**Background**

Schools, university labs and small workshops want a ready four-wheel robot chassis for outdoor projects. They bolt their own sensors, computer or small arm on top and drive it by radio or from their own controller. We will sell it from our catalogue, at about 800 a year. Buyers store it on a shelf, repair it themselves with hand tools, and let students run it on paths and lawns.

**Goals**

- Carry 5 kg on top, placed near the middle, with its centre of mass up to 30 mm above the surface.
- Drive at 0.8 m/s or more with that load, also up a 10° slope of short grass.
- Turn on the spot with that load, on tarmac too.
- Run for 20 minutes on level grass, loaded, with the payload drawing 2 A.
- Let the user change the battery with one hand tool and the payload in place.
- Have an emergency stop that can be hit from behind without reaching under anything. It must halt the loaded robot from 0.8 m/s within 0.5 m without tipping it, and withstand a push of 150 N.

**Constraints**

- Size: at most 420 x 400 x 200 mm. Mass: at most 5 kg, ready to run, without payload.
- Ground clearance: at least 30 mm.
- Mounting surface: at least 280 mm across in every direction.
- At least ten places, facing all round, for our sensor brackets. Each has three 3 mm holes at 8.5 mm pitch, midway between two 4 mm holes 50 mm apart.
- Payload connection: five-pole, A-coded M12 to IEC 61076-2-101, with 2 A and a serial link.
- Wheels must fit the 12 mm hexagon used on model cars, so that buyers can change them.
- Use in dry weather, with dew and grit from below.
- Catalogue price about €450, which leaves about €200 for parts and assembly.

## Design

**What the ground and the load ask for**

I allow 4.1 kg for the robot. With 5 kg on top that is 9.1 kg, or 89 N.

- **Grass slope:** 89 N x sin 10° plus a rolling resistance of 0.1 gives 24 N. Over four wheels of 64 mm radius that is 0.39 N m each.
- **Uneven ground:** a rigid frame can stand on two diagonal wheels, so each wheel must bear 45 N.
- **Tipping:** the loaded centre of mass is about 150 mm up.

**Turning without a steering axle**

| Choice | Taken | Alternative, and why it loses |
|---|---|---|
| Steering | two sides at different speeds | Steered front wheels at 30° on a 184 mm wheelbase turn about a point 184 / tan 30° = 319 mm away, not on the spot. |
| Stance | wheelbase 184, track 284 mm | 284 x 284 mm also fits the size limit, but a turn at friction 0.7 then takes 1.0 N m a wheel. |
| Drive | a gearmotor for each wheel | One motor a side needs 0.78 N m on the slope, over the 0.5 N m rating of a 37 mm gearmotor. |
| Top surface | above the tyres | Between the tyres only 216 mm is free; 280 is asked. |
| Panels | cut and folded sheet | A moulded tub needs a large tool, with only 800 a year and €200 each to pay for it. |

With the short wheelbase, a turn takes 89 N x 0.7 x 92 / (4 x 142) = 10 N a wheel, or 0.65 N m. At friction 0.95 it takes 0.88 N m.

**Torque and speed at each wheel**

I buy 12 V gearmotors with 43.8:1 spur gearing and encoders: 251 rpm unloaded, 0.5 N m rated, 1.77 N m stalled. The drivers limit each to 3.78 A, which gives 0.91 N m. The slope is therefore continuous duty, and a turn is work for seconds.

At 9.9 V, an empty pack, the motor idles at 207 rpm and loses 142 rpm per N m. On the slope 152 rpm remain, or 1.0 m/s.

The output shaft sits 7 mm below the gearbox's middle, which keeps the gearbox up and away from the ground. Its single bronze bush carries the wheel. The wheel's 45 N acts 35 mm beyond the start of the shaft's flat, and a skid adds up to 43 N sideways at 64 mm radius. Together that is 4.3 N m at worst, or about 230 MPa. Hardened steel yields well above that, but fatigue at the flat's edge is still to be worked out, and the bush will wear.

**A low box, a second box and a round deck**

The base is 270 x 200 x 60 mm and holds motors, battery and drive board. Its floor is 40 mm up. A second box, 70 mm high, lifts the deck 42 mm clear of the tyres and shelters the receiver and the switch wiring.

The deck is 360 mm across and 320 mm over two flats. Being round, it lets twelve bracket rows face outward all round. A 360 x 320 mm rectangle would sweep a radius of 241 mm in a turn, more than the tyres do.

The panels are 5052 aluminium. They weigh about 1.8 kg; steel of the same thickness would add 3.4 kg and break the mass limit.

**Wheels**

There are 3,200 of each wheel part a year, so these can pay for moulds. The rim is 76 mm across, the tyre 128 mm. A foam ring supports the tyre, which saves valves and pressure checks and gives the springless frame some softness.

A brass coupling joins the shaft to the rim's 12 mm hexagon. At stall torque, the 6 mm deep nylon socket sees a mean pressure of about 11 MPa on the loaded half of each flat.

**Stopping without a somersault**

The loaded robot tips at 89 N x 92 / 150 = 55 N. Shorting the motors at full speed would draw about 7 A. That is 1.77 N m a wheel, or 55 N from one axle, with the gears' friction on top: enough to tip it. So relays put a 3.3 ohm resistor across each motor, and the current starts at 2.4 A.

The stop button sits in a pod behind the upper box. The back of its head is 181 mm from the deck's centre, and the deck ends at 180. The pod's walls press on the rear panel close to its folds, which stiffen it against the 150 N.

**Materials and processes**

| Pieces | Material | Process |
|---|---|---|
| Deck, side plates, end panels, pod | 5052-H32, 2 mm | laser, folds where needed, anodise |
| Floor, cover, risers, upper panels, battery holder | 5052-H32, 1.5 mm | laser, folds where needed, anodise |
| Coupling | brass C360 | sawn, turned, hexagon milled, cross-drilled |
| Rim | PA6 | injection moulding, with two slides for the bead seats |
| Tyre | natural rubber | compression moulding round a loose core |
| Tyre insert | foam | moulded in a shut mould |
| Pads, battery stop, servo blank | foam, EPDM | die-cut |
| Drive board | FR4, four layers | etched, placed and soldered |

The folded pieces have inside radii equal to their thickness, and their flanges stop short of the corners. Thirty-six clinch nuts give the thin sheet its threads. Motors, battery, switches, M12 outlet, antenna, receiver and connectors are bought.

**Battery and wiring**

The 11.1 V, 2.2 Ah pack is 34 mm wide and lies between the rear motors, whose tails leave 62 mm. It slides out to the rear once two screws and one end panel are off.

On level grass each motor draws 0.9 A. With 0.3 A for control and 2 A for the payload the total is 5.9 A, so the pack lasts 22 minutes.

Motor leads run inward past the encoders to plugs on the board. The rear ones pass a clip on a post. Switch and receiver wires go up through a grommet in the cover. The payload wires have a loop, so that the cover can stand on its edge while still connected. The antenna stands outside the metal box.

**Assembly and repair**

1. Fit standoffs, battery holder and drive board to the floor.
2. Add the side plates with their motors, the front end panel, the battery and the rear end panel; the end panels square the box.
3. Fit couplings, plugs and cover.
4. Screw the risers down through access holes in their top flanges.
5. Add the upper panels, pod and deck, and the wheels last.

The fuse is on the drive board. To reach it, take off deck and pod, pull the wires off the switches and the receiver, and undo the six riser screws; the upper box and then the cover lift off.

**Check against the brief**

| Target | Verdict |
|---|---|
| 420 x 400 x 200 mm | met: 375 x 352 x 176 |
| 5 kg ready to run | met by estimate: budget 3.6 kg, pieces added up about 4.1 kg |
| 5 kg payload | the deck carries it, sagging less than 1 mm; fatigue of the output shafts to be worked out, wear of the motors' bushes to be tested |
| 0.8 m/s, also on the slope | met by calculation: 1.0 m/s on the slope |
| Turn on the spot | to be tested: calculated for seconds at a time, but at friction 0.95 only 3% of the torque is left, before rolling resistance; if it sticks, the drivers' limit must rise |
| 20 minutes | 22 calculated with the pack run flat; turns shorten it; to be tested, and a larger pack fitted if needed |
| 30 mm clearance | met unladen: 38 under the screw heads; laden, the tyres may give 8 mm, and the foam must be chosen for that |
| 280 mm surface, ten bracket places | met: 320 mm, twelve places |
| M12 with 2 A and serial link, 12 mm hexagon | met: M12 contacts for 4 A, board plugs for 3 A, 12 mm across flats; the M12 plug is fitted with the deck off, and its cable leaves by the deck's 30 mm hole |
| Battery change | met: two screws, one key |
| Stop reachable from behind | met: the face to hit is 15 mm beyond the deck, the back of the head only 1 mm |
| Stop within 0.5 m | on the level about 0.2 m estimated, to be tested; not met on a slope, where it rolls on |
| No tipping in a stop | met by estimate with a centred load: 24 N of braking at 0.8 m/s, 55 N to tip |
| 150 N on the stop | rear panel and risers hold by calculation: 94 N x 19 mm bends the nearer riser's 60 x 1.5 mm tab to 80 MPa, half its yield strength; button and pod face to be tested |
| Dew and grit | every floor hole is filled by a screw, but the seams are unsealed; to be tested |
| €200 to make | not costed; to be priced before release |
| Shelf storage, hand tools | keys and spanners do for repairs; flat spots on stored tyres to be tested, with a stand as the remedy |

Weak spots, all still open:

- A payload 70 mm off centre lowers the tipping force to about 32 N, less than the 44 N that the brakes may reach at top speed. Heavy loads belong in the middle: 32 mm off centre is the limit at top speed, so the resistors need a higher value or the deck a marked zone.
- Only the controller's software limits the time above rated torque: to 10 s, or to 1 s if the wheel stands still. The drive board needs a cut-out independent of it.
- There is no holding brake, so the robot rolls down a slope when stopped. Before release it needs one that holds it, loaded, on a 10° slope, and neither tips it in a stop nor cuts the run below 20 minutes. Holding takes 89 N x sin 10° = 15 N, or 0.25 N m a wheel. At top speed the resistors' 2.4 A already gives 0.61 N m a wheel, or 38 N, and the gears' friction adds about 6 N. That leaves 11 N of the 55 N that tip the robot, so the brake may close only once the robot has slowed. It may draw 0.7 A at most, since 20 minutes allow 6.6 A and 5.9 A are taken. Its kind and its place in the full base are still to be worked out. The model still lacks this brake.
- The closed base warms up by an estimated 26 K over one pack at rated torque. That must be compared with the pack's limit on a hot day.

design.py (build123d, millimetres) builds the pieces and their assembly, and ends with product, the parts list, where each made piece names the folder of its shop programs. Its other words: bodies: what moves as one, the first standing still; joins: how the copies of a body hold; joints: a tree, each at 0 in the pose drawn; holds_by: the pair that keeps a setting, or hand, or load; couples: gears, screws, belts and cables; rolls: how it runs on the floor; cables: drawn only; order: each copy with the way it comes from, and how far; show: about six seconds of the product at work; along: threaded on before the wire is fixed; carries: the load of its use; yearly: how many are made in a year; spec: the ratings, loads, sizes and flows of such a product; drives: what moves each axis; tools: tool points with their payload. Part 1 of 2:

FILE: design.py
import math
from functools import cache

from build123d import *


# Sheet and screw holes
THICK = 2  # deck, side plates, end panels and switch pod
THIN = 1.5  # floor, cover, risers, upper panels and battery holder
FLANGE = 22  # over the outside of the bend
FOOT, FOOT_HOLE = {THIN: 13, THICK: 15}, {THIN: 7.5, THICK: 10}  # width of a foot and the place of its screws, from the outside of its leg
PANEL_CORNER = 1
M3, M4 = 3, 4
M3_CLEAR, M4_CLEAR = 3.4, 4.5
M3_CLINCH, M4_CLINCH = 4.2, 5.4  # holes for self-clinching nuts

# Base
BASE_L, BASE_W, BASE_H = 270, 200, 60
CLEARANCE = 40
BEVEL, BEVEL_ANGLE = 15, 45
BEVEL_LEG = 19.5  # the end panel's slopes, from the corner
SEAM = 0.6  # between a side plate's edge and the end panel
TOP_L = BASE_L - 2 * BEVEL  # floor, cover and upper box
MID_Z = CLEARANCE + BASE_H / 2
FLOOR_Z = CLEARANCE + THIN
COVER_Z = CLEARANCE + BASE_H
SIDE_H = BASE_H - 2 * THIN
SIDE_FLANGE_L, SIDE_TAB_H = 232, 22
BASE_SCREW_Y = 88
BASE_SCREW_X = (-100, 0, 100)
END_HOLE, END_SINK, FLUSH_HEAD_D = 4, 6.8, 6.72  # 90 degree seat for an ISO 10642 M3 head
SERVO_X, SERVO_WINDOW, SERVO_HOLES = -100, (20.5, 41), (10, 48)  # standard-size servo
SERVO_BLANK, BLANK_CORNER = (30, 60, 1), 3  # shuts the window until a servo is fitted

# Upper box and deck
UPPER_H = 70
UPPER_Z = COVER_Z + UPPER_H / 2
UPPER_SEAM = 0.5  # above and below the upper panels
UPPER_SCREW_Y, UPPER_SCREW_PITCH = 90, 40
RISER_FLANGE_L, RISER_TAB_H = 226, 60
REAR_FLANGE_L, RELIEF = 154, 1.5  # the folds that bear a blow on the stop button
ACCESS_D = 7  # for the key, above the risers' screws
DECK_Z = COVER_Z + UPPER_H
DECK_D, DECK_FLATS, DECK_HOLE = 360, 320, 30
DECK_SCREW_X = 70
DECK_CABLE_D, DECK_CABLE_AT = 7, (83, 59)  # x, y to each side
DECK_SINK, DECK_SUNK_AT = 5.6, [(60, 103), (-60, 103), (-22.5, 8.5), (-97.5, 8.5)]  # 90 degree seats for M3 screws; x, y to each side
SENSOR_ROWS = [(171, 0, 0), (156.5, 66, 26), (115, 120, 49), (0, 143, 90)]  # a quarter of the deck: x, y, facing
SENSOR_INNER_D, SENSOR_INNER_PITCH, SENSOR_OUTER_D, SENSOR_OUTER_PITCH = 3, 8.5, 4, 50
POD_W, POD_H, POD_D, POD_SCREW_PITCH = 84, 58, 48, 32  # holds the stop button's whole head out beyond the deck's edge

# Wheels: z runs outward along the axle from the middle of the tread
WHEELBASE, TRACK = 184, 284
TYRE_D, TYRE_W = 128, 70  # the width is that of the shoulders before their bars run out
TYRE_WALL = 2.4
AXLE_Z = TYRE_D / 2
CROWN_R, SHOULDER_R = 130, 8  # across the tread, over the blocks
SIDEWALL_R = 8  # where the sidewall rolls in to the rim
BLOCK_H, PITCHES = 2, 24
TREAD_CHEVRON = [(-5, 3.2), (2.3, 3.2), (5, 0), (2.3, -3.2), (-5, -3.2), (-3.2, 0)]  # along and across the tread
TREAD_BLOCKS = [
    [(-8, 9.5), (-3.5, 7.2), (2.5, 7.2), (2.2, 12), (0.3, 15.5), (-8.3, 12)],
    [(-11, 16.5), (-3.7, 19.5), (-6, 24.5), (-11.8, 22.3), (-12.3, 19.3)],
]
SHOULDER_BAR, SHOULDER_BAR_FROM, SHOULDER_BAR_DOWN = (-2.5, 3.5), 25.5, 10.5  # between these angles, from the middle, under the crown
SHOULDER_BAR_FADE, SHOULDER_BAR_END = 15, 0.3  # degrees at which it runs out into the sidewall, and the step left there
RIM_D, RIM_W, RIM_WALL = 76, 57, 2
LIP_T = 2.5
BEAD_R, BEAD_W, BEAD_TOE_R = 36, 5, 38.5
BEAD_STRETCH = 0.4  # the bead is moulded this much under its seat, so that it lies tight for the glue
BEAD_RIB_R, BEAD_RIB_T = 37.5, 1.5
WELL_R, WELL_LEDGE = 30, 0.2  # the barrel's bore at the spokes, and how much wider it is behind them
STEP_Z, STEP_RISE = 15, 1.5  # floor of the dish, where the spokes end
DISH_TAPER, LIP_R = 0.5, 2.5
BED_R, BED_STEP_Z = 35.7, (15.3, 13.8)  # under the insert
INSERT_DRAFT, INSERT_RELIEF = 0.3, 3  # the insert's bore
SLIDE_DRAFT = 0.1  # on the lips and ribs
SPOKE_PAIRS, SPOKE_T, SPOKE_SPREAD, SPOKE_ROOT = 6, 2, 14.5, 2.2
SPOKE_BOW, SPOKE_BACK = 2, (-6, 5)  # its back edge at hub and barrel
HUB_R, HUB_Z, HUB_RECESS_D, HUB_WEB = 8.8, 6, 11.6, 3
HEX_AF, HEX_PLAY, HEX_DEPTH = 12, 0.15, 6  # 12 mm model-car wheel hexagon
DRAFT, SPOKE_DRAFT, ROOT_R = 1, 0.8, 0.6
LEAD_IN = 0.5

# Gearmotor, 37 mm family: z runs outward from its face, all
GEARBOX_D, GEARBOX_L, GEARBOX_WALL, GEARBOX_FRONT, GEARBOX_BACK = 37, 24, 0.8, 4, 3
MOTOR_PCD, MOTOR_SCREWS = 31, 6
SHAFT_OFFSET = 7
BOSS_D, BOSS_H, BOSS_HOLE, BUSH_D = 12, 6, 12.3, 8
SHAFT_D, SHAFT_L, SHAFT_FLAT, SHAFT_FLAT_L = 5.98, 21, 5.5, 12
CAN_D, CAN_L, CAN_WALL, CAN_END = 34.5, 33, 1, 2.5
ARMATURE_D, ARMATURE_L, SPINDLE_D = 23, 14, 3
ENCODER_GAP, DISC_D, DISC_T = 2.5, 14, 4
RUN, END_PLAY = 0.04, 0.1  # of the gearmotor's plain bearings
SPIGOT_D, REAR_BEARING_D, CLIP_RING_T = 8, 10, 0.6
AIR_GAP, MAGNET_GAP, MAGNET_L, MAGNET_FROM = 0.5, 10, 18, 2
COMMUTATOR_D, WINDING_D, WINDING_L, STACK_FROM, STACK_SLOT, POLES = 7, 18, 20, 4, (6, 2), 5
BRUSH, BRUSH_R, TERMINAL, TERMINAL_PITCH = (6, 3, 4), 6.6, (0.5, 3), 22
HALL, HALL_ANGLE, DISC_GAP, ENCODER_D = (1.5, 4), 225, 1, 33.5
DISC_POLE_PAIRS = 16
HALL_PITCH = 3.75 * 360 / DISC_POLE_PAIRS  # a quarter of a pole pair short of four, so that the two signals tell the way it turns
FIRST_GEAR_ANGLE, THIRD_GEAR_ANGLE, PRESSURE_ANGLE = 19, 126.5, 20
GEAR_PIN_D, GEAR_SLEEVE_D = 2, 3.2
GEAR_SHIFT, BACKLASH = 0.35, 0.08
STAGES = [(0.5, 10, 25, -20, 3), (0.5, 10, 30, -16.6, 3), (0.5, 12, 28, -13.2, 3.5), (0.6, 12, 30, -9.2, 5)]  # module, pinion, wheel, z, width
CAN_BACK = -GEARBOX_L - CAN_L
ENCODER_Z = CAN_BACK - ENCODER_GAP
LEAD_BLOCK = (16, 5, 6)  # where the six wires leave the encoder board
LEAD_RISE = 11.5

# Coupling
COUPLING_L, COUPLING_GAP = 30, 1
COUPLING_BORE, COUPLING_DEPTH = 6, 15
COUPLING_ROUND_D, COUPLING_ROUND_L = 16, 13
COUPLING_CORNERS_D, COUPLING_CHAMFER = 13.6, 0.9  # over the hexagon's corners, and its lead-in
COUPLING_THREAD_L, M4_CORE, M4_MOUTH = 11, 3.3, 4.6
SET_SCREW_Z, SET_SCREW_L = 7, 5
COUPLING_Z = BOSS_H + COUPLING_GAP
WHEEL_Z = TRACK / 2 - BASE_W / 2 + THICK  # middle of the tread from the gearbox's face
HEX_FLOOR = COUPLING_Z + COUPLING_L - WHEEL_Z

BATTERY, BATTERY_X, BATTERY_CORNER = (106, 34, 25), 66, 2  # it lies between the rear motors, and slides out once the rear end panel is off
PAD_L, PAD_W, PAD_T, PAD_CORNER = 104, 32, 2, 3
BATTERY_STOP, BATTERY_STOP_Z = (19, 30, 12), 57  # foam on the rear end panel, before the pack squeezes it
HOLDER_L, HOLDER_TAB, HOLDER_SCREW_PITCH = 70, 20, 44
HOLDER_W, HOLDER_H = BATTERY[1] + 2 * (PAD_T + THIN), BATTERY[2] + 2 * PAD_T + THIN
HOLDER_X = BATTERY_X - BATTERY[0] / 2 - PAD_T - THIN + HOLDER_L / 2
HOLDER_PAD, HOLDER_PAD_X = (30, 18), 60  # foam inside the holder's end, sides and top keeps the pack off the metal
INLET_FLANGE, INLET_PITCH, INLET_RISE = (30, 12, 4), 23, 11  # the battery's socket, on the holder's tab
BOARD_L, BOARD_W, BOARD_T, BOARD_X, BOARD_CORNER, BOARD_HOLE = 80, 150, 1.6, -32, 3, 3.2
BOARD_POSTS = [(-35, -50), (-35, 50), (35, -50), (35, 50), (-8, -19), (29, -14)]
STANDOFF_H, STANDOFF_AF, POST_H = 15, 5.5, 35
BOARD_Z = FLOOR_Z + STANDOFF_H
BOARD_TOP = BOARD_Z + BOARD_T
CLIP_D, CLIP_W, CLIP_T, CLIP_ARM, CLIP_END, CLIP_HOLE = 6, 10, 1.2, 11, 16, 4.4
CLIP_X, CLIP_Y = 56, 26
GROMMET_HOLE, GROMMET_BORE, GROMMET_D, GROMMET_LIP = 20, 15, 25, 2
GROMMET_AT, OUTLET_AT = (26, 62), (45, -52)  # in the cover: over bare floor, and sheltered by the deck
RECEIVER, RECEIVER_X = (35, 22, 12), 75
SWITCH_Y, STOP_Y, ANTENNA_Y = -18, 20, 68
ANTENNA_THREAD, ANTENNA_PITCH, ANTENNA_STUD = 6.35, 0.907, 9  # 1/4-28 UNF
ANTENNA_FOOT, ANTENNA_ROD, ANTENNA_NUT = (14.5, 6), (8, 26), (11, 4)
SWITCH_CUT, SWITCH_RIM, SWITCH_DEPTH, SWITCH_TAB = (28.5, 22), (31, 25, 2.2), 17, (0.8, 6.3, 9)
SWITCH_TAB_PITCH, SWITCH_TILT = 10, 8
SWITCH_BODY, SWITCH_POCKET, SWITCH_POCKET_DEPTH = (28.2, 21.7), (26.2, 20.3), 5.6
SWITCH_WEDGE, SWITCH_WEDGE_W = [(14.05, -1.3), (14.05, -11), (14.8, -3.9)], 10
ROCKER_D, ROCKER_W, ROCKER_TOP, ROCKER_SKIRT, PIVOT_D, PIVOT_L, PIVOT_PLAY = 25.9, 20, 1.4, 2, 1.2, 21.1, 0.1
STOP_THREAD, STOP_COLLAR, STOP_HEAD, STOP_RISE, STOP_TRAVEL, STOP_DEEP = 16, (20, 5), (30, 14), 27, 4, 28
STOP_NECK, STOP_TAB, STOP_TAB_PITCH = 9.5, (2.8, 0.5, 6), 13
STOP_BORE, STOP_STEM, STOP_GUIDE, STOP_NUT_H, STOP_FLUTES = 13.4, 13.1, 0.8, 4, 12
STOP_BLOCK, STOP_CLAMP_H = (17.3, 17.8), 6
PANEL_PLAY = 0.2
# Connector families: poles, pitch, pin, hole in the board, shell's length, width and height, plug's top
CONNECTORS = {
    "power": (2, 7.2, 4.3, 4.5, 15.6, 8.2, 12, 20),  # Amass XT60
    "motor": (2, 3.96, 1.5, 1.7, 8.6, 8.5, 9.4, 16.5),  # JST VH
    "signal": (4, 2.5, 0.8, 0.95, 12.4, 5.8, 7, 9.8),  # JST XH
    "panel": (3, 2.5, 0.8, 0.95, 9.9, 5.8, 7, 9.8),  # JST XH
    "payload": (5, 2.5, 0.8, 0.95, 14.9, 5.8, 7, 9.8),  # JST XH
}
SHELL_WALL, SHELL_FLOOR, PIN_TAIL, PIN_RECESS = 0.7, 2, 1.5, 1
MOTOR_SOCKET_AT, ENCODER_SOCKET_AT = (22, 49.5), (20, 68)
CORNERS = [(-1, -1), (1, -1), (1, 1), (-1, 1)]  # end and side of each motor
# Sockets on the drive board, each with 10 mm free for a finger on both long sides; the latches face outward: family, x, y, turn
SOCKETS = {
    "J1": ("power", 33, 0, 90), "J2": ("panel", 35, 28, 270),
    **{f"J{n}": ("motor", end * MOTOR_SOCKET_AT[0], side * MOTOR_SOCKET_AT[1], 180 + 90 * end) for n, (end, side) in enumerate(CORNERS, 3)},
    **{f"J{n}": ("signal", end * ENCODER_SOCKET_AT[0], side * ENCODER_SOCKET_AT[1], 90 - 90 * side) for n, (end, side) in enumerate(CORNERS, 7)},
    "J11": ("signal", -35, 33, 90), "J12": ("payload", 35, -28, 270),
}

# Each wheel: end and side of the robot, angle of a spoke pair, angle of a tread pitch, way its chevrons point
WHEELS = {"front left": (-1, -1, 26, 6.5, -1), "rear left": (1, -1, 13, 3.5, 1), "rear right": (1, 1, 0, 0, 1), "front right": (-1, 1, 0, 10.5, -1)}

UP = (Align.CENTER, Align.CENTER, Align.MIN)
DOWN = (Align.CENTER, Align.CENTER, Align.MAX)


def polar(radius, angle):
    return Vector(radius, 0).rotate(Axis.Z, angle)


def tan(angle):
    return math.tan(math.radians(angle))


# ---------------------------------------------------------------- sheet metal


def flange_section(reach, facing, t, leg=FLANGE):
    """Bend and leg of a flange that stands up from a web; its outside lies `reach` from the middle, and the inside radius is t."""
    with BuildSketch(Plane(origin=polar(reach, facing), x_dir=polar(1, facing), z_dir=polar(1, facing - 90))) as section:
        with BuildLine():
            RadiusArc((-2 * t, 0), (0, 2 * t), -2 * t)
            Polyline((0, 2 * t), (0, leg), (-t, leg), (-t, 2 * t))
            RadiusArc((-t, 2 * t), (-2 * t, t), t)
            Line((-2 * t, t), (-2 * t, 0))
        make_face()
    return section.sketch


def footed_section(reach, facing, t, leg):
    """A flange whose end is folded outward again, as a foot."""
    with BuildSketch(Plane(origin=polar(reach, facing), x_dir=polar(1, facing), z_dir=polar(1, facing - 90))) as section:
        with BuildLine():
            RadiusArc((-2 * t, 0), (0, 2 * t), -2 * t)
            Line((0, 2 * t), (0, leg - 2 * t))
            RadiusArc((0, leg - 2 * t), (t, leg - t), t)
            Polyline((t, leg - t), (FOOT[t], leg - t), (FOOT[t], leg), (t, leg))
            RadiusArc((t, leg), (-t, leg - 2 * t), -2 * t)
            Line((-t, leg - 2 * t), (-t, 2 * t))
            RadiusArc((-t, 2 * t), (-2 * t, t), t)
            Line((-2 * t, t), (-2 * t, 0))
        make_face()
    return section.sketch


def side_web_corners():
    """A quarter of the side plate's web: it follows the end panel's slope and stops at the bends."""
    x, y = BASE_L / 2 - 3 * THICK, SIDE_H / 2 - 2 * THICK
    slope = BASE_L / 2 + BASE_H / 2 - BEVEL - (THICK + SEAM) * math.sqrt(2)
    return (x, slope - x), (slope - y, y)


def side_plate_holes():
    """Diameter, x and y of the holes for two gearmotors."""
    holes = []
    for x in (-WHEELBASE / 2, WHEELBASE / 2):
        holes.append((BOSS_HOLE, x, AXLE_Z - MID_Z))
        holes += [(M3_CLEAR, x + p.X, AXLE_Z - MID_Z + p.Y) for p in motor_screw_places()]
    return holes


def motor_screw_places():
    return [Vector(0, SHAFT_OFFSET) + polar(MOTOR_PCD / 2, k * 360 / MOTOR_SCREWS) for k in range(MOTOR_SCREWS)]


def make_side_plate():
    (x0, y0), (x1, y1) = side_web_corners()
    with BuildPart() as plate:
        with BuildSketch():
            Polygon((x0, y0), (x1, y1), (-x1, y1), (-x0, y0), (-x0, -y0), (-x1, -y1), (x1, -y1), (x0, -y0), align=None)
            for d, x, y in side_plate_holes():
                with Locations((x, y)):
                    Circle(d / 2, mode=Mode.SUBTRACT)
        extrude(amount=THICK)
        for facing in (90, 270):
            extrude(flange_section(SIDE_H / 2, facing, THICK), amount=SIDE_FLANGE_L / 2, both=True)
        for facing in (0, 180):
            extrude(flange_section(BASE_L / 2 - THICK, facing, THICK), amount=SIDE_TAB_H / 2, both=True)
        inset = BASE_W / 2 - BASE_SCREW_Y
        with Locations(*[(x, 0, inset) for x in BASE_SCREW_X]):
            Cylinder(M3_CLINCH / 2, BASE_H, rotation=(90, 0, 0), mode=Mode.SUBTRACT)
        with Locations((0, 0, inset)):
            Cylinder(M3_CLINCH / 2, BASE_L, rotation=(0, 90, 0), mode=Mode.SUBTRACT)
    return plate.part


def make_end_panel():
    corner = Vector(BASE_H / 2 - BEVEL, 0)
    inner_corner = corner + Vector(-THICK * tan(BEVEL_ANGLE / 2), THICK)
    tip = corner + polar(BEVEL_LEG, BEVEL_ANGLE)
    half = [corner, tip, tip + polar(THICK, BEVEL_ANGLE + 90), inner_corner]
    with BuildPart() as panel:
        with BuildSketch(Plane.YZ) as section:
            Polygon(*[(p.X, p.Y) for p in half], *[(-p.X, p.Y) for p in half[::-1]], align=None)
            fillet(section.vertices().filter_by(lambda v: abs(v.Y - THICK) < 0.01), THICK)
            fillet(section.vertices().group_by(Axis.Y)[0], 2 * THICK)
        extrude(amount=BASE_W / 2, both=True)
        with Locations(Plane.YX), GridLocations(0, 2 * BASE_SCREW_Y, 1, 2):
            CounterSinkHole(END_HOLE / 2, END_SINK / 2, THICK, 90)
    return panel.part


def base_screw_places():
    return [(x, side * BASE_SCREW_Y) for side in (-1, 1) for x in BASE_SCREW_X]


def standoff_places():
    return [(BOARD_X + x, y) for x, y in BOARD_POSTS]


def post_places():
    return [(CLIP_X, side * (CLIP_Y + CLIP_ARM)) for side in (-1, 1)]


def holder_screw_places():
    return [(HOLDER_X + end * HOLDER_SCREW_PITCH / 2, side * (HOLDER_W / 2 + FOOT_HOLE[THIN])) for side in (-1, 1) for end in (-1, 1)]


def pod_screw_places():
    return [(side * (POD_W / 2 + FOOT_HOLE[THICK]), row * POD_SCREW_PITCH / 2) for side in (-1, 1) for row in (-1, 1)]


def make_floor():
    with BuildPart() as floor:
        with BuildSketch():
            RectangleRounded(TOP_L, BASE_W, PANEL_CORNER)
            with Locations(*base_screw_places(), *standoff_places(), *post_places(), *holder_screw_places()):
                Circle(M3_CLEAR / 2, mode=Mode.SUBTRACT)
        extrude(amount=THIN)
    return floor.part


def make_cover():  # unbroken over the board and under the deck's hole
    with BuildPart() as cover:
        with BuildSketch():
            RectangleRounded(TOP_L, BASE_W, PANEL_CORNER)
            with Locations(*base_screw_places()):
                Circle(M3_CLEAR / 2, mode=Mode.SUBTRACT)
            for at, d in ((GROMMET_AT, GROMMET_HOLE), (OUTLET_AT, OUTLET_THREAD + PANEL_PLAY)):
                with Locations(at):
                    Circle(d / 2, mode=Mode.SUBTRACT)
            with Locations((SERVO_X, 0)):
                RectangleRounded(*SERVO_WINDOW, PANEL_CORNER / 2, mode=Mode.SUBTRACT)
                with GridLocations(*SERVO_HOLES, 2, 2):
                    Circle(M3_CLEAR / 2, mode=Mode.SUBTRACT)
        extrude(amount=THIN)
    return cover.part


def inlet_holes():
    with BuildSketch() as holes:
        Rectangle(*[size + 2 * PANEL_PLAY for size in CONNECTORS["power"][4:6]])
        with GridLocations(INLET_PITCH, 0, 2, 1):
            Circle(M3_CLEAR / 2)
    return holes.sketch


def make_battery_holder():  # a tunnel for the pack, upside down here: its front end is shut, and a tab at the rear carries the socket
    width = HOLDER_W - 4 * THIN
    with BuildPart() as holder:
        with BuildSketch():
            Rectangle(HOLDER_L - 4 * THIN, width)
        extrude(amount=THIN)
        for facing in (90, 270):
            extrude(footed_section(HOLDER_W / 2, facing, THIN, HOLDER_H), amount=HOLDER_L / 2 - 2 * THIN, both=True)
        extrude(flange_section(HOLDER_L / 2, 180, THIN), amount=width / 2, both=True)
        extrude(Pos(0, 0, THIN) * Rot(180, 0, 0) * flange_section(HOLDER_L / 2, 0, THIN, HOLDER_TAB + THIN), amount=width / 2, both=True)
        with Locations(*[(x - HOLDER_X, y, HOLDER_H) for x, y in holder_screw_places()]):
            Hole(M3_CLINCH / 2, THIN)
        with BuildSketch(Plane.YZ.offset(HOLDER_L / 2)), Locations((0, -INLET_RISE)):
            add(inlet_holes())
        extrude(amount=-THIN, mode=Mode.SUBTRACT)
    return holder.part


def make_riser():
    with BuildPart() as riser:
        with BuildSketch():
            Rectangle(TOP_L - 6 * THIN, UPPER_H - 4 * THIN)
        extrude(amount=THIN)
        for facing in (90, 270):
            extrude(flange_section(UPPER_H / 2, facing, THIN), amount=RISER_FLANGE_L / 2, both=True)
        for facing in (0, 180):
            extrude(flange_section(TOP_L / 2 - THIN, facing, THIN), amount=RISER_TAB_H / 2, both=True)
        with Locations(*[(x, 0, BASE_W / 2 - BASE_SCREW_Y) for x in BASE_SCREW_X]):
            Cylinder(M3_CLEAR / 2, UPPER_H, rotation=(90, 0, 0), mode=Mode.SUBTRACT)
            Cylinder(ACCESS_D / 2, UPPER_H, rotation=(-90, 0, 0), align=UP, mode=Mode.SUBTRACT)
        with Locations((0, 0, BASE_W / 2 - UPPER_SCREW_Y)):
            with GridLocations(2 * DECK_SCREW_X, 0, 2, 1):
                Cylinder(M4_CLINCH / 2, UPPER_H, rotation=(-90, 0, 0), align=UP, mode=Mode.SUBTRACT)
            with GridLocations(0, UPPER_SCREW_PITCH, 1, 2):
                Cylinder(M4_CLINCH / 2, TOP_L, rotation=(0, 90, 0), mode=Mode.SUBTRACT)
    return riser.part


def upper_panel_outline():
    with BuildSketch() as outline:
        RectangleRounded(BASE_W, UPPER_H - 2 * UPPER_SEAM, PANEL_CORNER)
        with GridLocations(2 * UPPER_SCREW_Y, UPPER_SCREW_PITCH, 2, 2):
            Circle(M4_CLEAR / 2, mode=Mode.SUBTRACT)
    return outline.sketch


def make_front_panel():
    with BuildPart() as panel:
        extrude(upper_panel_outline(), amount=THIN)
    return panel.part


def make_rear_panel():
    height = UPPER_H - 2 * UPPER_SEAM
    with BuildPart() as panel:
        with BuildSketch():
            add(upper_panel_outline())
            with GridLocations(0, height, 1, 2):
                Rectangle(REAR_FLANGE_L + 2 * RELIEF, 4 * THIN, mode=Mode.SUBTRACT)
            Circle(GROMMET_HOLE / 2, mode=Mode.SUBTRACT)
            with Locations(*pod_screw_places()):
                Circle(M3_CLINCH / 2, mode=Mode.SUBTRACT)
            with Locations((-ANTENNA_Y, 0)):
                Circle((ANTENNA_THREAD + PANEL_PLAY) / 2, mode=Mode.SUBTRACT)
        extrude(amount=THIN)
        for facing in (90, 270):
            extrude(flange_section(height / 2, facing, THIN), amount=REAR_FLANGE_L / 2, both=True)
    return panel.part


def make_switch_pod():  # top and bottom bear on the rear panel, close to its folds
    with BuildPart() as pod:
        with BuildSketch():
            Rectangle(POD_W - 4 * THICK, POD_H - 4 * THICK)
            with Locations((-SWITCH_Y, 0)):
                Rectangle(*SWITCH_CUT, mode=Mode.SUBTRACT)
            with Locations((-STOP_Y, 0)):
                Circle((STOP_THREAD + PANEL_PLAY) / 2, mode=Mode.SUBTRACT)
        extrude(amount=THICK)
        for facing in (0, 180):
            extrude(footed_section(POD_W / 2, facing, THICK, POD_D), amount=POD_H / 2 - 2 * THICK, both=True)
        for facing in (90, 270):
            extrude(flange_section(POD_H / 2, facing, THICK, POD_D), amount=POD_W / 2 - 2 * THICK, both=True)
        with Locations(*[(x, y, POD_D) for x, y in pod_screw_places()]):
            Hole(M3_CLEAR / 2, THICK)
    return pod.part


def deck_sunk_places():
    return [(x, side * y, THICK) for x, y in DECK_SUNK_AT for side in (-1, 1)]


def sensor_rows():
    """The rows of bracket holes all round the deck's edge."""
    rows = {(sx * x, sy * y): sx * sy * facing for x, y, facing in SENSOR_ROWS for sx in (1, -1) for sy in (1, -1)}
    return [Location(at, facing) for at, facing in rows.items()]


def deck_outline():
    with BuildSketch() as outline:
        Circle(DECK_D / 2)
        Rectangle(2 * DECK_D, DECK_FLATS, mode=Mode.INTERSECT)
        Circle(DECK_HOLE / 2, mode=Mode.SUBTRACT)
        with GridLocations(2 * DECK_SCREW_X, 2 * UPPER_SCREW_Y, 2, 2):
            Circle(M4_CLEAR / 2, mode=Mode.SUBTRACT)
        with Locations((DECK_CABLE_AT[0], 0)), GridLocations(0, 2 * DECK_CABLE_AT[1], 1, 2):
            Circle(DECK_CABLE_D / 2, mode=Mode.SUBTRACT)
        with Locations(*sensor_rows()):
            with GridLocations(0, SENSOR_INNER_PITCH, 1, 3):
                Circle(SENSOR_INNER_D / 2, mode=Mode.SUBTRACT)
            with GridLocations(0, SENSOR_OUTER_PITCH, 1, 2):
                Circle(SENSOR_OUTER_D / 2, mode=Mode.SUBTRACT)
    return outline.sketch


def make_deck():
    with BuildPart() as deck:
        extrude(deck_outline(), amount=THICK)
        with Locations(*deck_sunk_places()):
            CounterSinkHole(M3_CLEAR / 2, DECK_SINK / 2, THICK, 90)
    return deck.part


# ---------------------------------------------------------------- wheel


def shoulder_centre():
    z = TYRE_W / 2 - SHOULDER_R
    return Vector(TYRE_D / 2 - CROWN_R + math.sqrt((CROWN_R - SHOULDER_R) ** 2 - z**2), z)


def sidewall_centre():
    z = TYRE_W / 2 - BLOCK_H - SIDEWALL_R
    return Vector(RIM_D / 2 + math.sqrt(SIDEWALL_R**2 - (RIM_W / 2 - LIP_T - z) ** 2), z)


def bead_heel():
    """Where the inside of the sidewall meets the bead."""
    return sidewall_centre() - Vector(SIDEWALL_R - TYRE_WALL, 0)


def tyre_section(depth):
    """Section of all that lies `depth` under the tops of the blocks, from the axis out: crown, shoulders and sidewalls."""
    centre, crown = shoulder_centre(), Vector(TYRE_D / 2 - CROWN_R, 0)
    blend = crown + (centre - crown).normalized() * (CROWN_R - depth)
    widest = centre + Vector(0, SHOULDER_R - depth)
    roll, roll_r = sidewall_centre(), SIDEWALL_R + BLOCK_H - depth
    with BuildSketch(Plane.XZ) as section:
        with BuildLine():
            ThreePointArc((blend.X, -blend.Y), (TYRE_D / 2 - depth, 0), blend)
            for s in (1, -1):
                RadiusArc((blend.X, s * blend.Y), (widest.X, s * widest.Y), -s * (SHOULDER_R - depth))
                Line((widest.X, s * widest.Y), (roll.X, s * widest.Y))
                RadiusArc((roll.X, s * widest.Y), (roll.X - roll_r, s * roll.Y), -s * roll_r)
                Line((roll.X - roll_r, s * roll.Y), (0, s * roll.Y))
            Line((0, roll.Y), (0, -roll.Y))
        make_face()
    return section.sketch


def bead_section():
    top, bore = RIM_W / 2 - LIP_T, BEAD_R - BEAD_STRETCH
    with BuildSketch(Plane.XZ) as section:
        Polygon((bore, top - BEAD_W), (BEAD_TOE_R, top - BEAD_W), bead_heel(), (RIM_D / 2 + 1, top), (bore, top), align=None)
        fillet(section.vertices().group_by(Axis.X)[0], ROOT_R)
        mirror(about=Plane.XZ)
    return section.sketch


def tread_pitch():
    """The seven blocks of one pitch, rooted in the carcass."""
    root = BLOCK_H + TYRE_WALL / 2
    with BuildPart() as blocks:
        outlines = [TREAD_CHEVRON, *TREAD_BLOCKS, *[[(u, -w) for u, w in block[::-1]] for block in TREAD_BLOCKS]]
        for outline in outlines:
            middle = sum(u for u, w in outline) / len(outline)
            facing = math.degrees(middle / (TYRE_D / 2))
            with BuildSketch(Plane(origin=polar(TYRE_D / 2 + 1, facing), x_dir=polar(1, facing + 90), z_dir=polar(1, facing))):
                Polygon(*[(u - middle, w) for u, w in outline], align=None)
            extrude(amount=-SHOULDER_R)
        revolve(Rot(0, 0, 180) * tyre_section(0), Axis.Z, mode=Mode.INTERSECT)
        revolve(Rot(0, 0, 180) * tyre_section(root), Axis.Z, mode=Mode.SUBTRACT)
        with BuildSketch(Plane.XZ.rotated((0, 0, SHOULDER_BAR[0]))):
            end, side = TYRE_D / 2 - SHOULDER_BAR_DOWN, TYRE_W / 2 - BLOCK_H + SHOULDER_BAR_END
            Polygon((end, SHOULDER_BAR_FROM), (TYRE_D, SHOULDER_BAR_FROM), (TYRE_D, side + (TYRE_D - end) * tan(SHOULDER_BAR_FADE)), (end, side), align=None)
            mirror(about=Plane.XZ)
            add(Plane.XZ.to_local_coords(tyre_section(0)), mode=Mode.INTERSECT)
            add(Plane.XZ.to_local_coords(tyre_section(root)), mode=Mode.SUBTRACT)
        revolve(axis=Axis.Z, revolution_arc=SHOULDER_BAR[1] - SHOULDER_BAR[0])
    return blocks.part


@cache
def make_tyre():
    pitch = tread_pitch()
    with BuildPart() as tyre:
        revolve(tyre_section(BLOCK_H), Axis.Z)
        revolve(tyre_section(BLOCK_H + TYRE_WALL), Axis.Z, mode=Mode.SUBTRACT)
        revolve(bead_section(), Axis.Z)
        add([pitch.rotate(Axis.Z, (k + 0.5) * 360 / PITCHES, transform=True) for k in range(PITCHES)])
    return tyre.part


def make_tyre_insert():
    rib = RIM_W / 2 - LIP_T - BEAD_W - BEAD_RIB_T
    seat = [(0, 0), (BEAD_R, 0), (BEAD_R + INSERT_DRAFT, rib - INSERT_RELIEF), (BEAD_R + INSERT_RELIEF, rib), bead_heel(), (0, bead_heel().Y)]
    with BuildPart() as insert:
        revolve(tyre_section(BLOCK_H + TYRE_WALL), Axis.Z)
        with BuildSketch(Plane.XZ):
            Polygon(*seat, align=None)
            mirror(about=Plane.XZ)
        revolve(axis=Axis.Z, mode=Mode.SUBTRACT)
    return insert.part


def spoke_face():
    """Hub end, middle and barrel end of the bowed surface that the spokes' faces lie in."""
    return (HUB_R, HUB_Z), ((HUB_R + WELL_R) / 2, (HUB_Z + STEP_Z) / 2 + SPOKE_BOW), (WELL_R, STEP_Z)


def barrel_section():
    edge, lip = RIM_W / 2, RIM_W / 2 - LIP_T
    seat = lip - BEAD_W
    rib = seat - BEAD_RIB_T
    dish, bore = BEAD_R - RIM_WALL, WELL_R + WELL_LEDGE
    roots = [(BEAD_R, lip), (BEAD_R, seat), (BED_R, rib)]
    steps = [(BED_R, BED_STEP_Z[0]), (bore + WELL_LEDGE + RIM_WALL, BED_STEP_Z[1])]
    outside = [(RIM_D / 2, edge), (RIM_D / 2, lip + SLIDE_DRAFT), *roots[:2], (BEAD_RIB_R, seat - SLIDE_DRAFT), (BEAD_RIB_R, rib + SLIDE_DRAFT), roots[2], *steps]
    front = [(bore, STEP_Z), (dish - DISH_TAPER, STEP_Z + STEP_RISE), (dish, edge)]
    back = [(dish, -edge), (dish - DISH_TAPER, -STEP_Z - STEP_RISE), (bore + 2 * STEP_Z * tan(SPOKE_DRAFT), -STEP_Z)]
    with BuildSketch(Plane.XZ) as section:
        Polygon(*[(r, -z) for r, z in outside], *outside[::-1], *front[::-1], *back[::-1], align=None)
        for corners, radius in (([front[2]], LIP_R), ([outside[0]], LIP_T / 2), ([front[1], *steps], RIM_WALL / 2), (roots, ROOT_R)):
            fillet(section.vertices().filter_by(lambda v: any(math.dist((v.X, abs(v.Y)), corner) < 0.01 for corner in corners)), radius)
    return section.sketch


def spoke_section():
    hub, middle, tip = spoke_face()
    with BuildSketch(Plane.XZ) as section:
        with BuildLine():
            ThreePointArc(hub, middle, tip)
            Polyline(tip, (WELL_R + WELL_LEDGE, STEP_Z), (WELL_R + 1, STEP_Z - 1), (WELL_R + 1, SPOKE_BACK[1]), (HUB_R - 1, SPOKE_BACK[0]), (HUB_R - 1, HUB_Z), hub)
        make_face()
    return section.sketch


def spoke_windows():
    """The openings between the spokes, at the back of the spokes, where the draft has made them widest."""
    grown = (STEP_Z - SPOKE_BACK[0]) * tan(SPOKE_DRAFT)
    with BuildSketch() as pair:
        for s in (1, -1):
            root, tip = Vector(HUB_R, s * SPOKE_ROOT), polar(WELL_R, s * SPOKE_SPREAD)
            with Locations(Location((root + tip) / 2, math.degrees(math.atan2(tip.Y - root.Y, tip.X - root.X)))):
                Rectangle(WELL_R - HUB_R + 4, SPOKE_T - 2 * grown)
    with BuildSketch(Plane.XY.offset(SPOKE_BACK[0])) as windows:
        Circle(WELL_R + grown)
        Circle(HUB_R + WELL_LEDGE / 2, mode=Mode.SUBTRACT)
        with PolarLocations(0, SPOKE_PAIRS):
            add(pair.sketch, mode=Mode.SUBTRACT)
        fillet(windows.vertices(), ROOT_R + grown)
    return windows.sketch


@cache
def make_rim():
    windows, mouth, seat = spoke_windows(), HEX_FLOOR - HEX_DEPTH, HEX_FLOOR + HUB_WEB
    with BuildPart() as rim:
        revolve(spoke_section(), Axis.Z)
        extrude(windows, amount=STEP_Z + 1 - SPOKE_BACK[0], dir=(0, 0, 1), taper=SPOKE_DRAFT, mode=Mode.SUBTRACT)
        revolve(barrel_section(), Axis.Z)
        with BuildSketch(Plane.XZ) as hub:
            Polygon((M4_CLEAR / 2, mouth), (HUB_R - (HUB_Z - mouth) * tan(DRAFT), mouth), (HUB_R, HUB_Z), (HUB_RECESS_D / 2, HUB_Z),
                    (HUB_RECESS_D / 2 - (HUB_Z - seat) * tan(DRAFT), seat), (M4_CLEAR / 2, seat), align=None)
            fillet(hub.vertices().group_by(Axis.Y)[1].sort_by(Axis.X)[-1], ROOT_R)
        revolve(axis=Axis.Z)
        with BuildSketch(Plane.XY.offset(HEX_FLOOR)):
            RegularPolygon((HEX_AF + HEX_PLAY) / 2, 6, major_radius=False)
        extrude(amount=-HEX_DEPTH, taper=-DRAFT / 2, mode=Mode.SUBTRACT)
        chamfer(rim.faces().filter_by(Axis.Z).filter_by_position(Axis.Z, mouth - 0.01, mouth + 0.01)[0].inner_wires()[0].edges(), LEAD_IN)
    return rim.part


def make_coupling():
    with BuildPart() as coupling:
        with BuildSketch(Plane.XZ):
            Polygon(*coupling_profile(), (0, COUPLING_L), (0, 0), align=None)
        revolve(axis=Axis.Z)
        with BuildSketch(Plane.XY.offset(COUPLING_ROUND_L)):
            Circle(COUPLING_ROUND_D)
            RegularPolygon(HEX_AF / 2, 6, major_radius=False, mode=Mode.SUBTRACT)
        extrude(amount=COUPLING_L, mode=Mode.SUBTRACT)
        with Locations(Plane.YX):
            CounterSinkHole(COUPLING_BORE / 2, COUPLING_BORE / 2 + LEAD_IN, COUPLING_DEPTH, 90)
        with Locations((0, 0, COUPLING_L)):
            CounterSinkHole(M4 / 2, M4_MOUTH / 2, COUPLING_THREAD_L, 90)
            Hole(M4_CORE / 2, COUPLING_L)
        with Locations((0, 0, SET_SCREW_Z)):
            Cylinder(M4 / 2, 2 * HEX_AF, rotation=(90, 0, 0), mode=Mode.SUBTRACT)
    return coupling.part


def coupling_profile():
    """Radius and z of the turned outside: the collar for the set screws, the round that the hexagon is milled on, and its lead-in."""
    r, corners = COUPLING_ROUND_D / 2, COUPLING_CORNERS_D / 2
    collar = [(r - LEAD_IN, 0), (r, LEAD_IN), (r, COUPLING_ROUND_L - LEAD_IN), (r - LEAD_IN, COUPLING_ROUND_L)]
    return [*collar, (corners, COUPLING_ROUND_L), (corners, COUPLING_L - COUPLING_CHAMFER), (corners - COUPLING_CHAMFER, COUPLING_L)]


# ---------------------------------------------------------------- bought gearmotor, inside


def gear_centres():
    """Armature, the three compound gears and the output shaft, each one stage's centre distance from the last."""
    a = [m * (pinion + wheel) / 2 for m, pinion, wheel, *_ in STAGES]
    armature = Vector(0, SHAFT_OFFSET)
    first, third = armature + polar(a[0], FIRST_GEAR_ANGLE), polar(a[3], THIRD_GEAR_ANGLE)
    span = third - first
    along = (a[1] ** 2 - a[2] ** 2 + span.length**2) / (2 * span.length)
    second = first + span.normalized() * along + span.normalized().rotate(Axis.Z, -90) * math.sqrt(a[1] ** 2 - along**2)
    return [armature, first, second, third, Vector(0, 0)]


def gear_places(output_angle):
    """Where the five shafts stand, turned so that all teeth mesh."""
    centres, angles = gear_centres(), [output_angle]
    for k in range(len(STAGES) - 1, -1, -1):
        _, pinion, wheel, *_ = STAGES[k]
        way = centres[k] - centres[k + 1]
        line = math.degrees(math.atan2(way.Y, way.X))
        angles.insert(0, line + 180 + 180 / pinion - (angles[0] - line) * wheel / pinion)
    return [Location(centre, angle % 360) for centre, angle in zip(centres, angles)]


def gear_section(stage, is_pinion):
    """Involute teeth, with a tooth on +x."""
    module, pinion, wheel, z, _ = STAGES[stage]
    teeth, shift = (pinion, GEAR_SHIFT) if is_pinion else (wheel, -GEAR_SHIFT)
    pitch = module * teeth / 2
    base, tip, root = pitch * math.cos(math.radians(PRESSURE_ANGLE)), pitch + module * (0.9 + shift), pitch - module * (1.25 - shift)
    involute = lambda r: math.tan(a := math.acos(min(base / r, 1))) - a
    thick = module * (math.pi / 2 + 2 * shift * tan(PRESSURE_ANGLE)) - BACKLASH / 2
    half = lambda r: math.degrees(thick / (2 * pitch) + involute(pitch) - involute(r))
    radii = [root, *(max(base, root + 0.1) + (tip - max(base, root + 0.1)) * k / 3 for k in range(4))]
    tooth = [(r, -half(r)) for r in radii] + [(r, half(r)) for r in radii[::-1]]
    with BuildSketch(Plane.XY.offset(z)) as section:
        Polygon(*[polar(r, angle + k * 360 / teeth) for k in range(teeth) for r, angle in tooth], align=None)
    return section.sketch


def make_gearbox():
    with BuildPart() as box:
        with Locations((0, SHAFT_OFFSET)):
            Cylinder(GEARBOX_D / 2, GEARBOX_L, align=DOWN)
        chamfer(box.edges().filter_by(GeomType.CIRCLE), 0.4)
        with Locations((0, SHAFT_OFFSET, -GEARBOX_FRONT)):
            Cylinder(GEARBOX_D / 2 - GEARBOX_WALL, GEARBOX_L - GEARBOX_FRONT - GEARBOX_BACK, align=DOWN, mode=Mode.SUBTRACT)
            Cylinder(SPIGOT_D / 2, GEARBOX_L, align=DOWN, mode=Mode.SUBTRACT)
        with Locations(*[centre + Vector(0, 0, -1) for centre in gear_centres()[1:4]]):
            Cylinder(GEAR_PIN_D / 2, GEARBOX_L - 2, align=DOWN)
        Cylinder(BOSS_D / 2, BOSS_H, align=UP)
        chamfer(box.edges().group_by(Axis.Z)[-1], LEAD_IN)
        Cylinder(BUSH_D / 2, 2 * BOSS_H, mode=Mode.SUBTRACT)
        with Locations(*motor_screw_places()):
            Hole(M3 / 2, GEARBOX_FRONT)
    return box.part


def make_output_bush():
    with BuildPart() as bush:
        with BuildSketch(Plane.XY.offset(-GEARBOX_FRONT)):
            Circle(BUSH_D / 2)
            Circle((SHAFT_D + RUN) / 2, mode=Mode.SUBTRACT)
        extrude(amount=GEARBOX_FRONT + BOSS_H)
    return bush.part


def make_output_shaft():
    z, width = STAGES[-1][3:]
    with BuildPart() as shaft:
        with Locations((0, 0, z)):
            Cylinder(SHAFT_D / 2, SHAFT_L - z, align=UP)
        chamfer(shaft.edges().group_by(Axis.Z)[-1], LEAD_IN)
        extrude(gear_section(3, False), amount=width)
        with Locations((0, 0, BOSS_H + END_PLAY)):
            Cylinder(BUSH_D / 2, CLIP_RING_T, align=UP)  # retaining clip
        with Locations((0, SHAFT_FLAT - SHAFT_D / 2, SHAFT_L)):
            Box(SHAFT_D, SHAFT_D, SHAFT_FLAT_L, align=(Align.CENTER, Align.MIN, Align.MAX), mode=Mode.SUBTRACT)
    return shaft.part


def make_compound_gear(stage):
    with BuildPart() as gear:
        with Locations((0, 0, -GEARBOX_FRONT - END_PLAY)):
            Cylinder(GEAR_SLEEVE_D / 2, GEARBOX_L - GEARBOX_FRONT - GEARBOX_BACK - 2 * END_PLAY, align=DOWN)
        extrude(gear_section(stage, False), amount=STAGES[stage][4])
        extrude(gear_section(stage + 1, True), amount=STAGES[stage + 1][4])
        Cylinder((GEAR_PIN_D + RUN) / 2, GEARBOX_L, align=DOWN, mode=Mode.SUBTRACT)
    return gear.part


def make_motor_can():
    bore = CAN_D / 2 - CAN_WALL
    with BuildPart() as can:
        with Locations((0, 0, -GEARBOX_L)):
            Cylinder(CAN_D / 2, CAN_L, align=DOWN)
        fillet(can.edges().filter_by(GeomType.CIRCLE), 1)
        with Locations((0, 0, -GEARBOX_L - CAN_END)):
            Cylinder(bore, CAN_L - 2 * CAN_END, align=DOWN, mode=Mode.SUBTRACT)
        with BuildSketch(Plane.XY.offset(-GEARBOX_L - CAN_END - MAGNET_FROM)):  # two ferrite magnets
            Circle(bore)
            Circle(ARMATURE_D / 2 + AIR_GAP, mode=Mode.SUBTRACT)
            Rectangle(MAGNET_GAP, CAN_D, mode=Mode.SUBTRACT)
        extrude(amount=-MAGNET_L)
        with Locations((0, 0, CAN_BACK + CAN_END)), PolarLocations(BRUSH_R, 2):
            Box(*BRUSH, align=UP)  # carbon brushes
        with Locations((0, 0, -GEARBOX_L)):
            Cylinder(SPIGOT_D / 2, GEARBOX_BACK, align=UP)  # front bearing, which centres it in the gearbox
        with Locations((0, 0, CAN_BACK)):
            Cylinder(REAR_BEARING_D / 2, ENCODER_GAP, align=DOWN)  # rear bearing
            with GridLocations(TERMINAL_PITCH, 0, 2, 1):
                Box(*TERMINAL, ENCODER_GAP, align=DOWN)  # terminals
        Cylinder((SPINDLE_D + RUN) / 2, -2 * CAN_BACK, align=DOWN, mode=Mode.SUBTRACT)
    return can.part


def make_armature():
    front, back = -GEARBOX_L - CAN_END - END_PLAY, CAN_BACK + CAN_END + END_PLAY
    with BuildPart() as armature:
        with Locations((0, 0, STAGES[0][3])):
            Cylinder(SPINDLE_D / 2, STAGES[0][3] - ENCODER_Z + BOARD_T + DISC_GAP + DISC_T, align=DOWN)
        extrude(gear_section(0, True), amount=STAGES[0][4])
        with Locations((0, 0, front)):
            Cylinder(COMMUTATOR_D / 2, front - back, align=DOWN)  # thrust collar and commutator
        with Locations((0, 0, front - STACK_FROM - ARMATURE_L / 2)):
            Cylinder(WINDING_D / 2, WINDING_L)
        with BuildSketch(Plane.XY.offset(front - STACK_FROM)):
            Circle(ARMATURE_D / 2)
            with PolarLocations(ARMATURE_D / 2, POLES):
                Rectangle(*STACK_SLOT, mode=Mode.SUBTRACT)
        extrude(amount=-ARMATURE_L)
    return armature.part


def make_encoder_disc():
    with BuildPart() as disc:
        with BuildSketch(Plane.XY.offset(ENCODER_Z - BOARD_T - DISC_GAP)):
            Circle(DISC_D / 2)
            Circle(SPINDLE_D / 2, mode=Mode.SUBTRACT)
        extrude(amount=-DISC_T)
    return disc.part


def make_encoder_board():
    with BuildPart() as board:
        with BuildSketch(Plane.XY.offset(ENCODER_Z)):
            Circle(ENCODER_D / 2)
            Circle(SPINDLE_D, mode=Mode.SUBTRACT)
        extrude(amount=-BOARD_T)
        with Locations((0, 0, ENCODER_Z - BOARD_T)):
            with PolarLocations(DISC_D / 2 + HALL[0], 2, HALL_ANGLE, 2 * HALL_PITCH):
                Box(*HALL, DISC_T + DISC_GAP, align=DOWN)
            with Locations((0, LEAD_RISE)):
                Box(*LEAD_BLOCK, align=DOWN)
    return board.part


# ---------------------------------------------------------------- electrics


def socket_pins(family):
    poles, pitch, *_ = CONNECTORS[family]
    return [((k - (poles - 1) / 2) * pitch, 0) for k in range(poles)]

def make_drive_board():
    with BuildPart() as board:
        with BuildSketch():
            RectangleRounded(BOARD_L, BOARD_W, BOARD_CORNER)
            with Locations(*BOARD_POSTS):
                Circle(BOARD_HOLE / 2, mode=Mode.SUBTRACT)
            for family, x, y, turn in SOCKETS.values():
                with Locations(Location((x, y), turn)), Locations(*socket_pins(family)):
                    Circle(CONNECTORS[family][3] / 2, mode=Mode.SUBTRACT)
        extrude(amount=BOARD_T)
    return board.part


def keyed_outline(family, inset):
    """A connector's outline, with two corners cut so that it goes in one way only."""
    length, width = CONNECTORS[family][4:6]
    with BuildSketch() as outline:
        Rectangle(length - 2 * inset, width - 2 * inset)
        chamfer(outline.vertices().group_by(Axis.X)[0], width / 4 - inset / 2)
    return outline.sketch


def make_socket(family):
    pin, height = CONNECTORS[family][2], CONNECTORS[family][6]
    with BuildPart() as socket:
        extrude(keyed_outline(family, 0), amount=height)
        extrude(Pos(0, 0, SHELL_FLOOR) * keyed_outline(family, SHELL_WALL), amount=height, mode=Mode.SUBTRACT)
        with Locations((0, 0, -BOARD_T - PIN_TAIL)), Locations(*socket_pins(family)):
            Cylinder(pin / 2, PIN_TAIL + BOARD_T + height - PIN_RECESS, align=UP)
    return socket.part


def make_plug(family):
    pin, height, top = CONNECTORS[family][2], *CONNECTORS[family][6:]
    with BuildPart() as plug:
        extrude(Pos(0, 0, SHELL_FLOOR) * keyed_outline(family, SHELL_WALL), amount=height - SHELL_FLOOR)
        extrude(Pos(0, 0, height) * keyed_outline(family, 0), amount=top - height)
        with Locations(*socket_pins(family)):
            Cylinder(pin / 2, height, align=UP, mode=Mode.SUBTRACT)
    return plug.part


def make_battery_socket():
    with BuildPart() as socket:
        with BuildSketch():
            RectangleRounded(*INLET_FLANGE[:2], PANEL_CORNER)
            add(keyed_outline("power", SHELL_WALL), mode=Mode.SUBTRACT)
            with GridLocations(INLET_PITCH, 0, 2, 1):
                Circle(M3 / 2, mode=Mode.SUBTRACT)
        extrude(amount=INLET_FLANGE[2])
        add(make_socket("power"))
    return socket.part


def make_battery():
    with BuildPart() as battery:
        Box(*BATTERY, align=UP)
        fillet(battery.edges(), BATTERY_CORNER)
    return battery.part


def make_pad(length, width):
    with BuildPart() as pad:
        with BuildSketch():
            RectangleRounded(length, width, PAD_CORNER)
        extrude(amount=PAD_T)
    return pad.part


def make_battery_stop():
    with BuildPart() as stop:
        with BuildSketch():
            RectangleRounded(*BATTERY_STOP[:2], PANEL_CORNER)
        extrude(amount=BATTERY_STOP[2])
    return stop.part


def make_servo_blank():
    with BuildPart() as blank:
        with BuildSketch():
            RectangleRounded(*SERVO_BLANK[:2], BLANK_CORNER)
        extrude(amount=SERVO_BLANK[2])
    return blank.part


def make_receiver():
    with BuildPart() as receiver:
        Box(*RECEIVER, align=UP)
        fillet(receiver.edges().filter_by(Axis.Z), 2)
        chamfer(receiver.edges().group_by(Axis.Z)[-1], 0.8)
    return receiver.part


def make_standoff(height):
    with BuildPart() as standoff:
        with BuildSketch():
            RegularPolygon(STANDOFF_AF / 2, 6, major_radius=False)
            Circle(M3 / 2, mode=Mode.SUBTRACT)
        extrude(amount=height)
    return standoff.part


def make_cable_clip():
    loop = (0, CLIP_D / 2 + CLIP_T)
    with BuildPart() as clip:
        with BuildSketch(Plane.XZ):
            Rectangle(CLIP_END, 2 * CLIP_T, align=(Align.MIN, Align.MIN))
            with Locations(loop):
                Circle(CLIP_D / 2 + CLIP_T)
                Circle(CLIP_D / 2, mode=Mode.SUBTRACT)
        extrude(amount=CLIP_W / 2, both=True)
        fillet(clip.edges().filter_by(Axis.Z).group_by(Axis.X)[-1], 0.4 * CLIP_W)
        with Locations((CLIP_ARM, 0)):
            Cylinder(CLIP_HOLE / 2, CLIP_D, mode=Mode.SUBTRACT)
    return clip.part


def make_grommet():
    with BuildPart() as grommet:
        with Locations((0, 0, GROMMET_LIP / 2), (0, 0, -THIN - GROMMET_LIP / 2)):
            Cylinder(GROMMET_D / 2, GROMMET_LIP)
        fillet(grommet.edges().filter_by(GeomType.CIRCLE), 0.8)
        Cylinder(GROMMET_HOLE / 2, THIN, align=DOWN)
        Hole(GROMMET_BORE / 2)
    return grommet.part


def switch_tabs():
    return [(0, 0), (SWITCH_TAB_PITCH, 0)]


def make_switch_housing():
    with BuildPart() as housing:
        Box(*SWITCH_RIM, align=UP)
        fillet(housing.edges().filter_by(Axis.Z), 1)
        Box(*SWITCH_BODY, SWITCH_DEPTH, align=DOWN)
        with BuildSketch(Plane.XZ):  # snap wedges
            Polygon(*SWITCH_WEDGE, align=None)
            mirror(about=Plane.YZ)
        extrude(amount=SWITCH_WEDGE_W / 2, both=True)
        with Locations((0, 0, -SWITCH_POCKET_DEPTH)):
            Box(*SWITCH_POCKET, SWITCH_DEPTH, align=UP, mode=Mode.SUBTRACT)
        with Locations((0, 0, SWITCH_RIM[2] / 2)):
            Cylinder((PIVOT_D + PIVOT_PLAY) / 2, PIVOT_L + PIVOT_PLAY, rotation=(90, 0, 0), mode=Mode.SUBTRACT)
        with Locations(*[(x, y, -SWITCH_DEPTH) for x, y in switch_tabs()]):
            Box(*SWITCH_TAB, align=DOWN)
    return housing.part


def make_switch_rocker():
    r = ROCKER_D / 2
    tip = ROCKER_TOP + r * tan(SWITCH_TILT)
    with BuildPart() as rocker:
        with BuildSketch(Plane.XZ):
            Circle(r)
            Polygon((0, ROCKER_TOP), (-r, tip), (-r, -ROCKER_SKIRT), (r, -ROCKER_SKIRT), (r, tip), align=None, mode=Mode.INTERSECT)
        extrude(amount=ROCKER_W / 2, both=True)
        Cylinder(PIVOT_D / 2, PIVOT_L, rotation=(90, 0, 0))
    return rocker.part


def make_stop_body():
    with BuildPart() as body:
        Cylinder(STOP_COLLAR[0] / 2, STOP_COLLAR[1], align=UP)
        fillet(body.edges().group_by(Axis.Z)[-1], 1.2)
        Cylinder(STOP_THREAD / 2, STOP_NECK, align=DOWN)
        with Locations((0, 0, STOP_COLLAR[1])):
            Hole(STOP_BORE / 2, STOP_TRAVEL + 1)
    return body.part


def make_stop_head():
    with BuildPart() as head:
        with Locations((0, 0, STOP_RISE)):
            Cylinder(STOP_HEAD[0] / 2, STOP_HEAD[1], align=DOWN)
        fillet(head.edges().group_by(Axis.Z)[-1], STOP_HEAD[1] / 2)
        fillet(head.edges().group_by(Axis.Z)[0], 1.5)
        with Locations((0, 0, STOP_COLLAR[1] - STOP_GUIDE)):
            Cylinder(STOP_STEM / 2, STOP_HEAD[1], align=UP)
    return head.part


def make_stop_nut():
    with BuildPart() as nut:
        with BuildSketch():
            Circle(STOP_COLLAR[0] / 2)
            with PolarLocations(STOP_COLLAR[0] / 2, STOP_FLUTES):
                Circle(1, mode=Mode.SUBTRACT)
            Circle(STOP_THREAD / 2, mode=Mode.SUBTRACT)
        extrude(amount=-STOP_NUT_H)
    return nut.part


def make_stop_contacts():
    with BuildPart() as contacts:
        with Locations((0, 0, -STOP_NECK)):
            Box(STOP_COLLAR[0], STOP_COLLAR[0], STOP_CLAMP_H, align=DOWN)
            fillet(contacts.edges().filter_by(Axis.Z), 2)
            Box(*STOP_BLOCK, STOP_DEEP - STOP_NECK, align=DOWN)
        with Locations((0, 0, -STOP_DEEP)), GridLocations(0, STOP_TAB_PITCH, 1, 2):
            Box(*STOP_TAB, align=DOWN)
    return contacts.part


# The payload's socket, for an A-coded M12 plug to IEC 61076-2-101
OUTLET_PITCH, OUTLET_PANEL = 1.5, 2  # of its thread in the panel; the nut is drawn on a panel this thick
OUTLET_SPOTS = [(1.945, 1.945), (-1.945, 1.945), (-1.945, -1.945), (1.945, -1.945), (0, 0)]  # contacts' places, x and y
OUTLET_PIND = 1  # pin diameter of the plug
OUTLET_KEYS = [90]
OUTLET_RIBS = []
OUTLET_KEYW = 0.9
OUTLET_MATE = 12  # inner thread, which takes the screw of a cable plug with pins, pitch 1 mm
OUTLET_CORE = 8.4  # insert diameter
OUTLET_DEEP = 9  # depth of the room for the plug
OUTLET_THREAD = 16  # thread in the panel
OUTLET_FACE = 4  # front end above the seat
OUTLET_TAIL = 15  # housing behind the seat
OUTLET_CUP = 4  # length of the solder ends
OUTLET_L = 23  # length overall
OUTLET_FLANGE = 20  # flange diameter
OUTLET_FZ = 0  # where the flange begins
OUTLET_FT = 4  # flange thickness
OUTLET_NUT = 19  # nut across flats
OUTLET_NZ = -5  # where the nut begins
OUTLET_NUTT = 3  # nut thickness


def make_outlet_shell():
    with BuildPart() as shell:
        with Locations((0, 0, -OUTLET_TAIL)):
            Cylinder(OUTLET_THREAD / 2, OUTLET_TAIL + OUTLET_FACE, align=(Align.CENTER, Align.CENTER, Align.MIN))
        with Locations((0, 0, OUTLET_FZ)):
            Cylinder(OUTLET_FLANGE / 2, OUTLET_FT, align=(Align.CENTER, Align.CENTER, Align.MIN))
        chamfer(shell.faces().sort_by(Axis.Z)[-1].edges(), 0.4)
        Cylinder(OUTLET_MATE / 2, 3 * OUTLET_L, mode=Mode.SUBTRACT)
    return shell.part


def make_outlet_insert():
    with BuildPart() as insert:
        with Locations((0, 0, -OUTLET_TAIL)):
            Cylinder(OUTLET_MATE / 2 - 0.03, OUTLET_TAIL + OUTLET_FACE - OUTLET_DEEP, align=(Align.CENTER, Align.CENTER, Align.MIN))
            Cylinder(OUTLET_CORE / 2, OUTLET_TAIL + OUTLET_FACE - 0.5, align=(Align.CENTER, Align.CENTER, Align.MIN))
        for turn in OUTLET_KEYS:  # keyways of the coding
            with Locations(Location((0, 0, OUTLET_FACE), (0, 0, turn)) * Location((OUTLET_CORE / 2, 0, 0))):
                Box(0.7, OUTLET_KEYW, 2 * OUTLET_DEEP, mode=Mode.SUBTRACT)
        for turn in OUTLET_RIBS:  # coding B has a rib instead, so that no A plug enters
            with Locations(Location((0, 0, OUTLET_FACE - 0.5 - OUTLET_DEEP / 2), (0, 0, turn)) * Location((OUTLET_CORE / 2, 0, 0))):
                Box(1.2, OUTLET_KEYW, OUTLET_DEEP)
        with Locations(*OUTLET_SPOTS):
            Cylinder(OUTLET_PIND / 2 + 0.23, 3 * OUTLET_L, mode=Mode.SUBTRACT)
    return insert.part


def make_outlet_contacts():
    with BuildPart() as contacts:
        with BuildSketch(Plane.XY.offset(-OUTLET_TAIL - OUTLET_CUP)):
            with Locations(*OUTLET_SPOTS):
                Circle(OUTLET_PIND / 2 + 0.2)
        extrude(amount=OUTLET_L - 0.8)
        for z, depth in ((OUTLET_FACE - 0.8, -OUTLET_DEEP), (-OUTLET_TAIL - OUTLET_CUP, OUTLET_CUP - 0.8)):  # for the plug's pins, and for the solder
            with BuildSketch(Plane.XY.offset(z)):
                with Locations(*OUTLET_SPOTS):
                    Circle(OUTLET_PIND / 2 + 0.02)
            extrude(amount=depth, mode=Mode.SUBTRACT)
    return contacts.part


def make_outlet_nut():
    with BuildPart() as nut:
        with BuildSketch(Plane.XY.offset(OUTLET_NZ)):
            RegularPolygon(OUTLET_NUT / 2, 6, major_radius=False)
            Circle(OUTLET_THREAD / 2 + 0.04, mode=Mode.SUBTRACT)
        extrude(amount=OUTLET_NUTT)
    return nut.part


def make_antenna_nut():
    with BuildPart() as nut:
        with BuildSketch():
            RegularPolygon(ANTENNA_NUT[0] / 2, 6, major_radius=False)
            Circle(ANTENNA_THREAD / 2, mode=Mode.SUBTRACT)
        extrude(amount=-ANTENNA_NUT[1])
    return nut.part


def make_antenna():
    with BuildPart() as antenna:
        Cylinder(ANTENNA_ROD[0] / 2, ANTENNA_ROD[1], align=UP)
        fillet(antenna.edges().group_by(Axis.Z)[-1], ANTENNA_ROD[0] / 3)
        Cylinder(ANTENNA_FOOT[0] / 2, ANTENNA_FOOT[1], align=UP)
        Cylinder(ANTENNA_THREAD / 2, ANTENNA_STUD, align=DOWN)
    return antenna.part
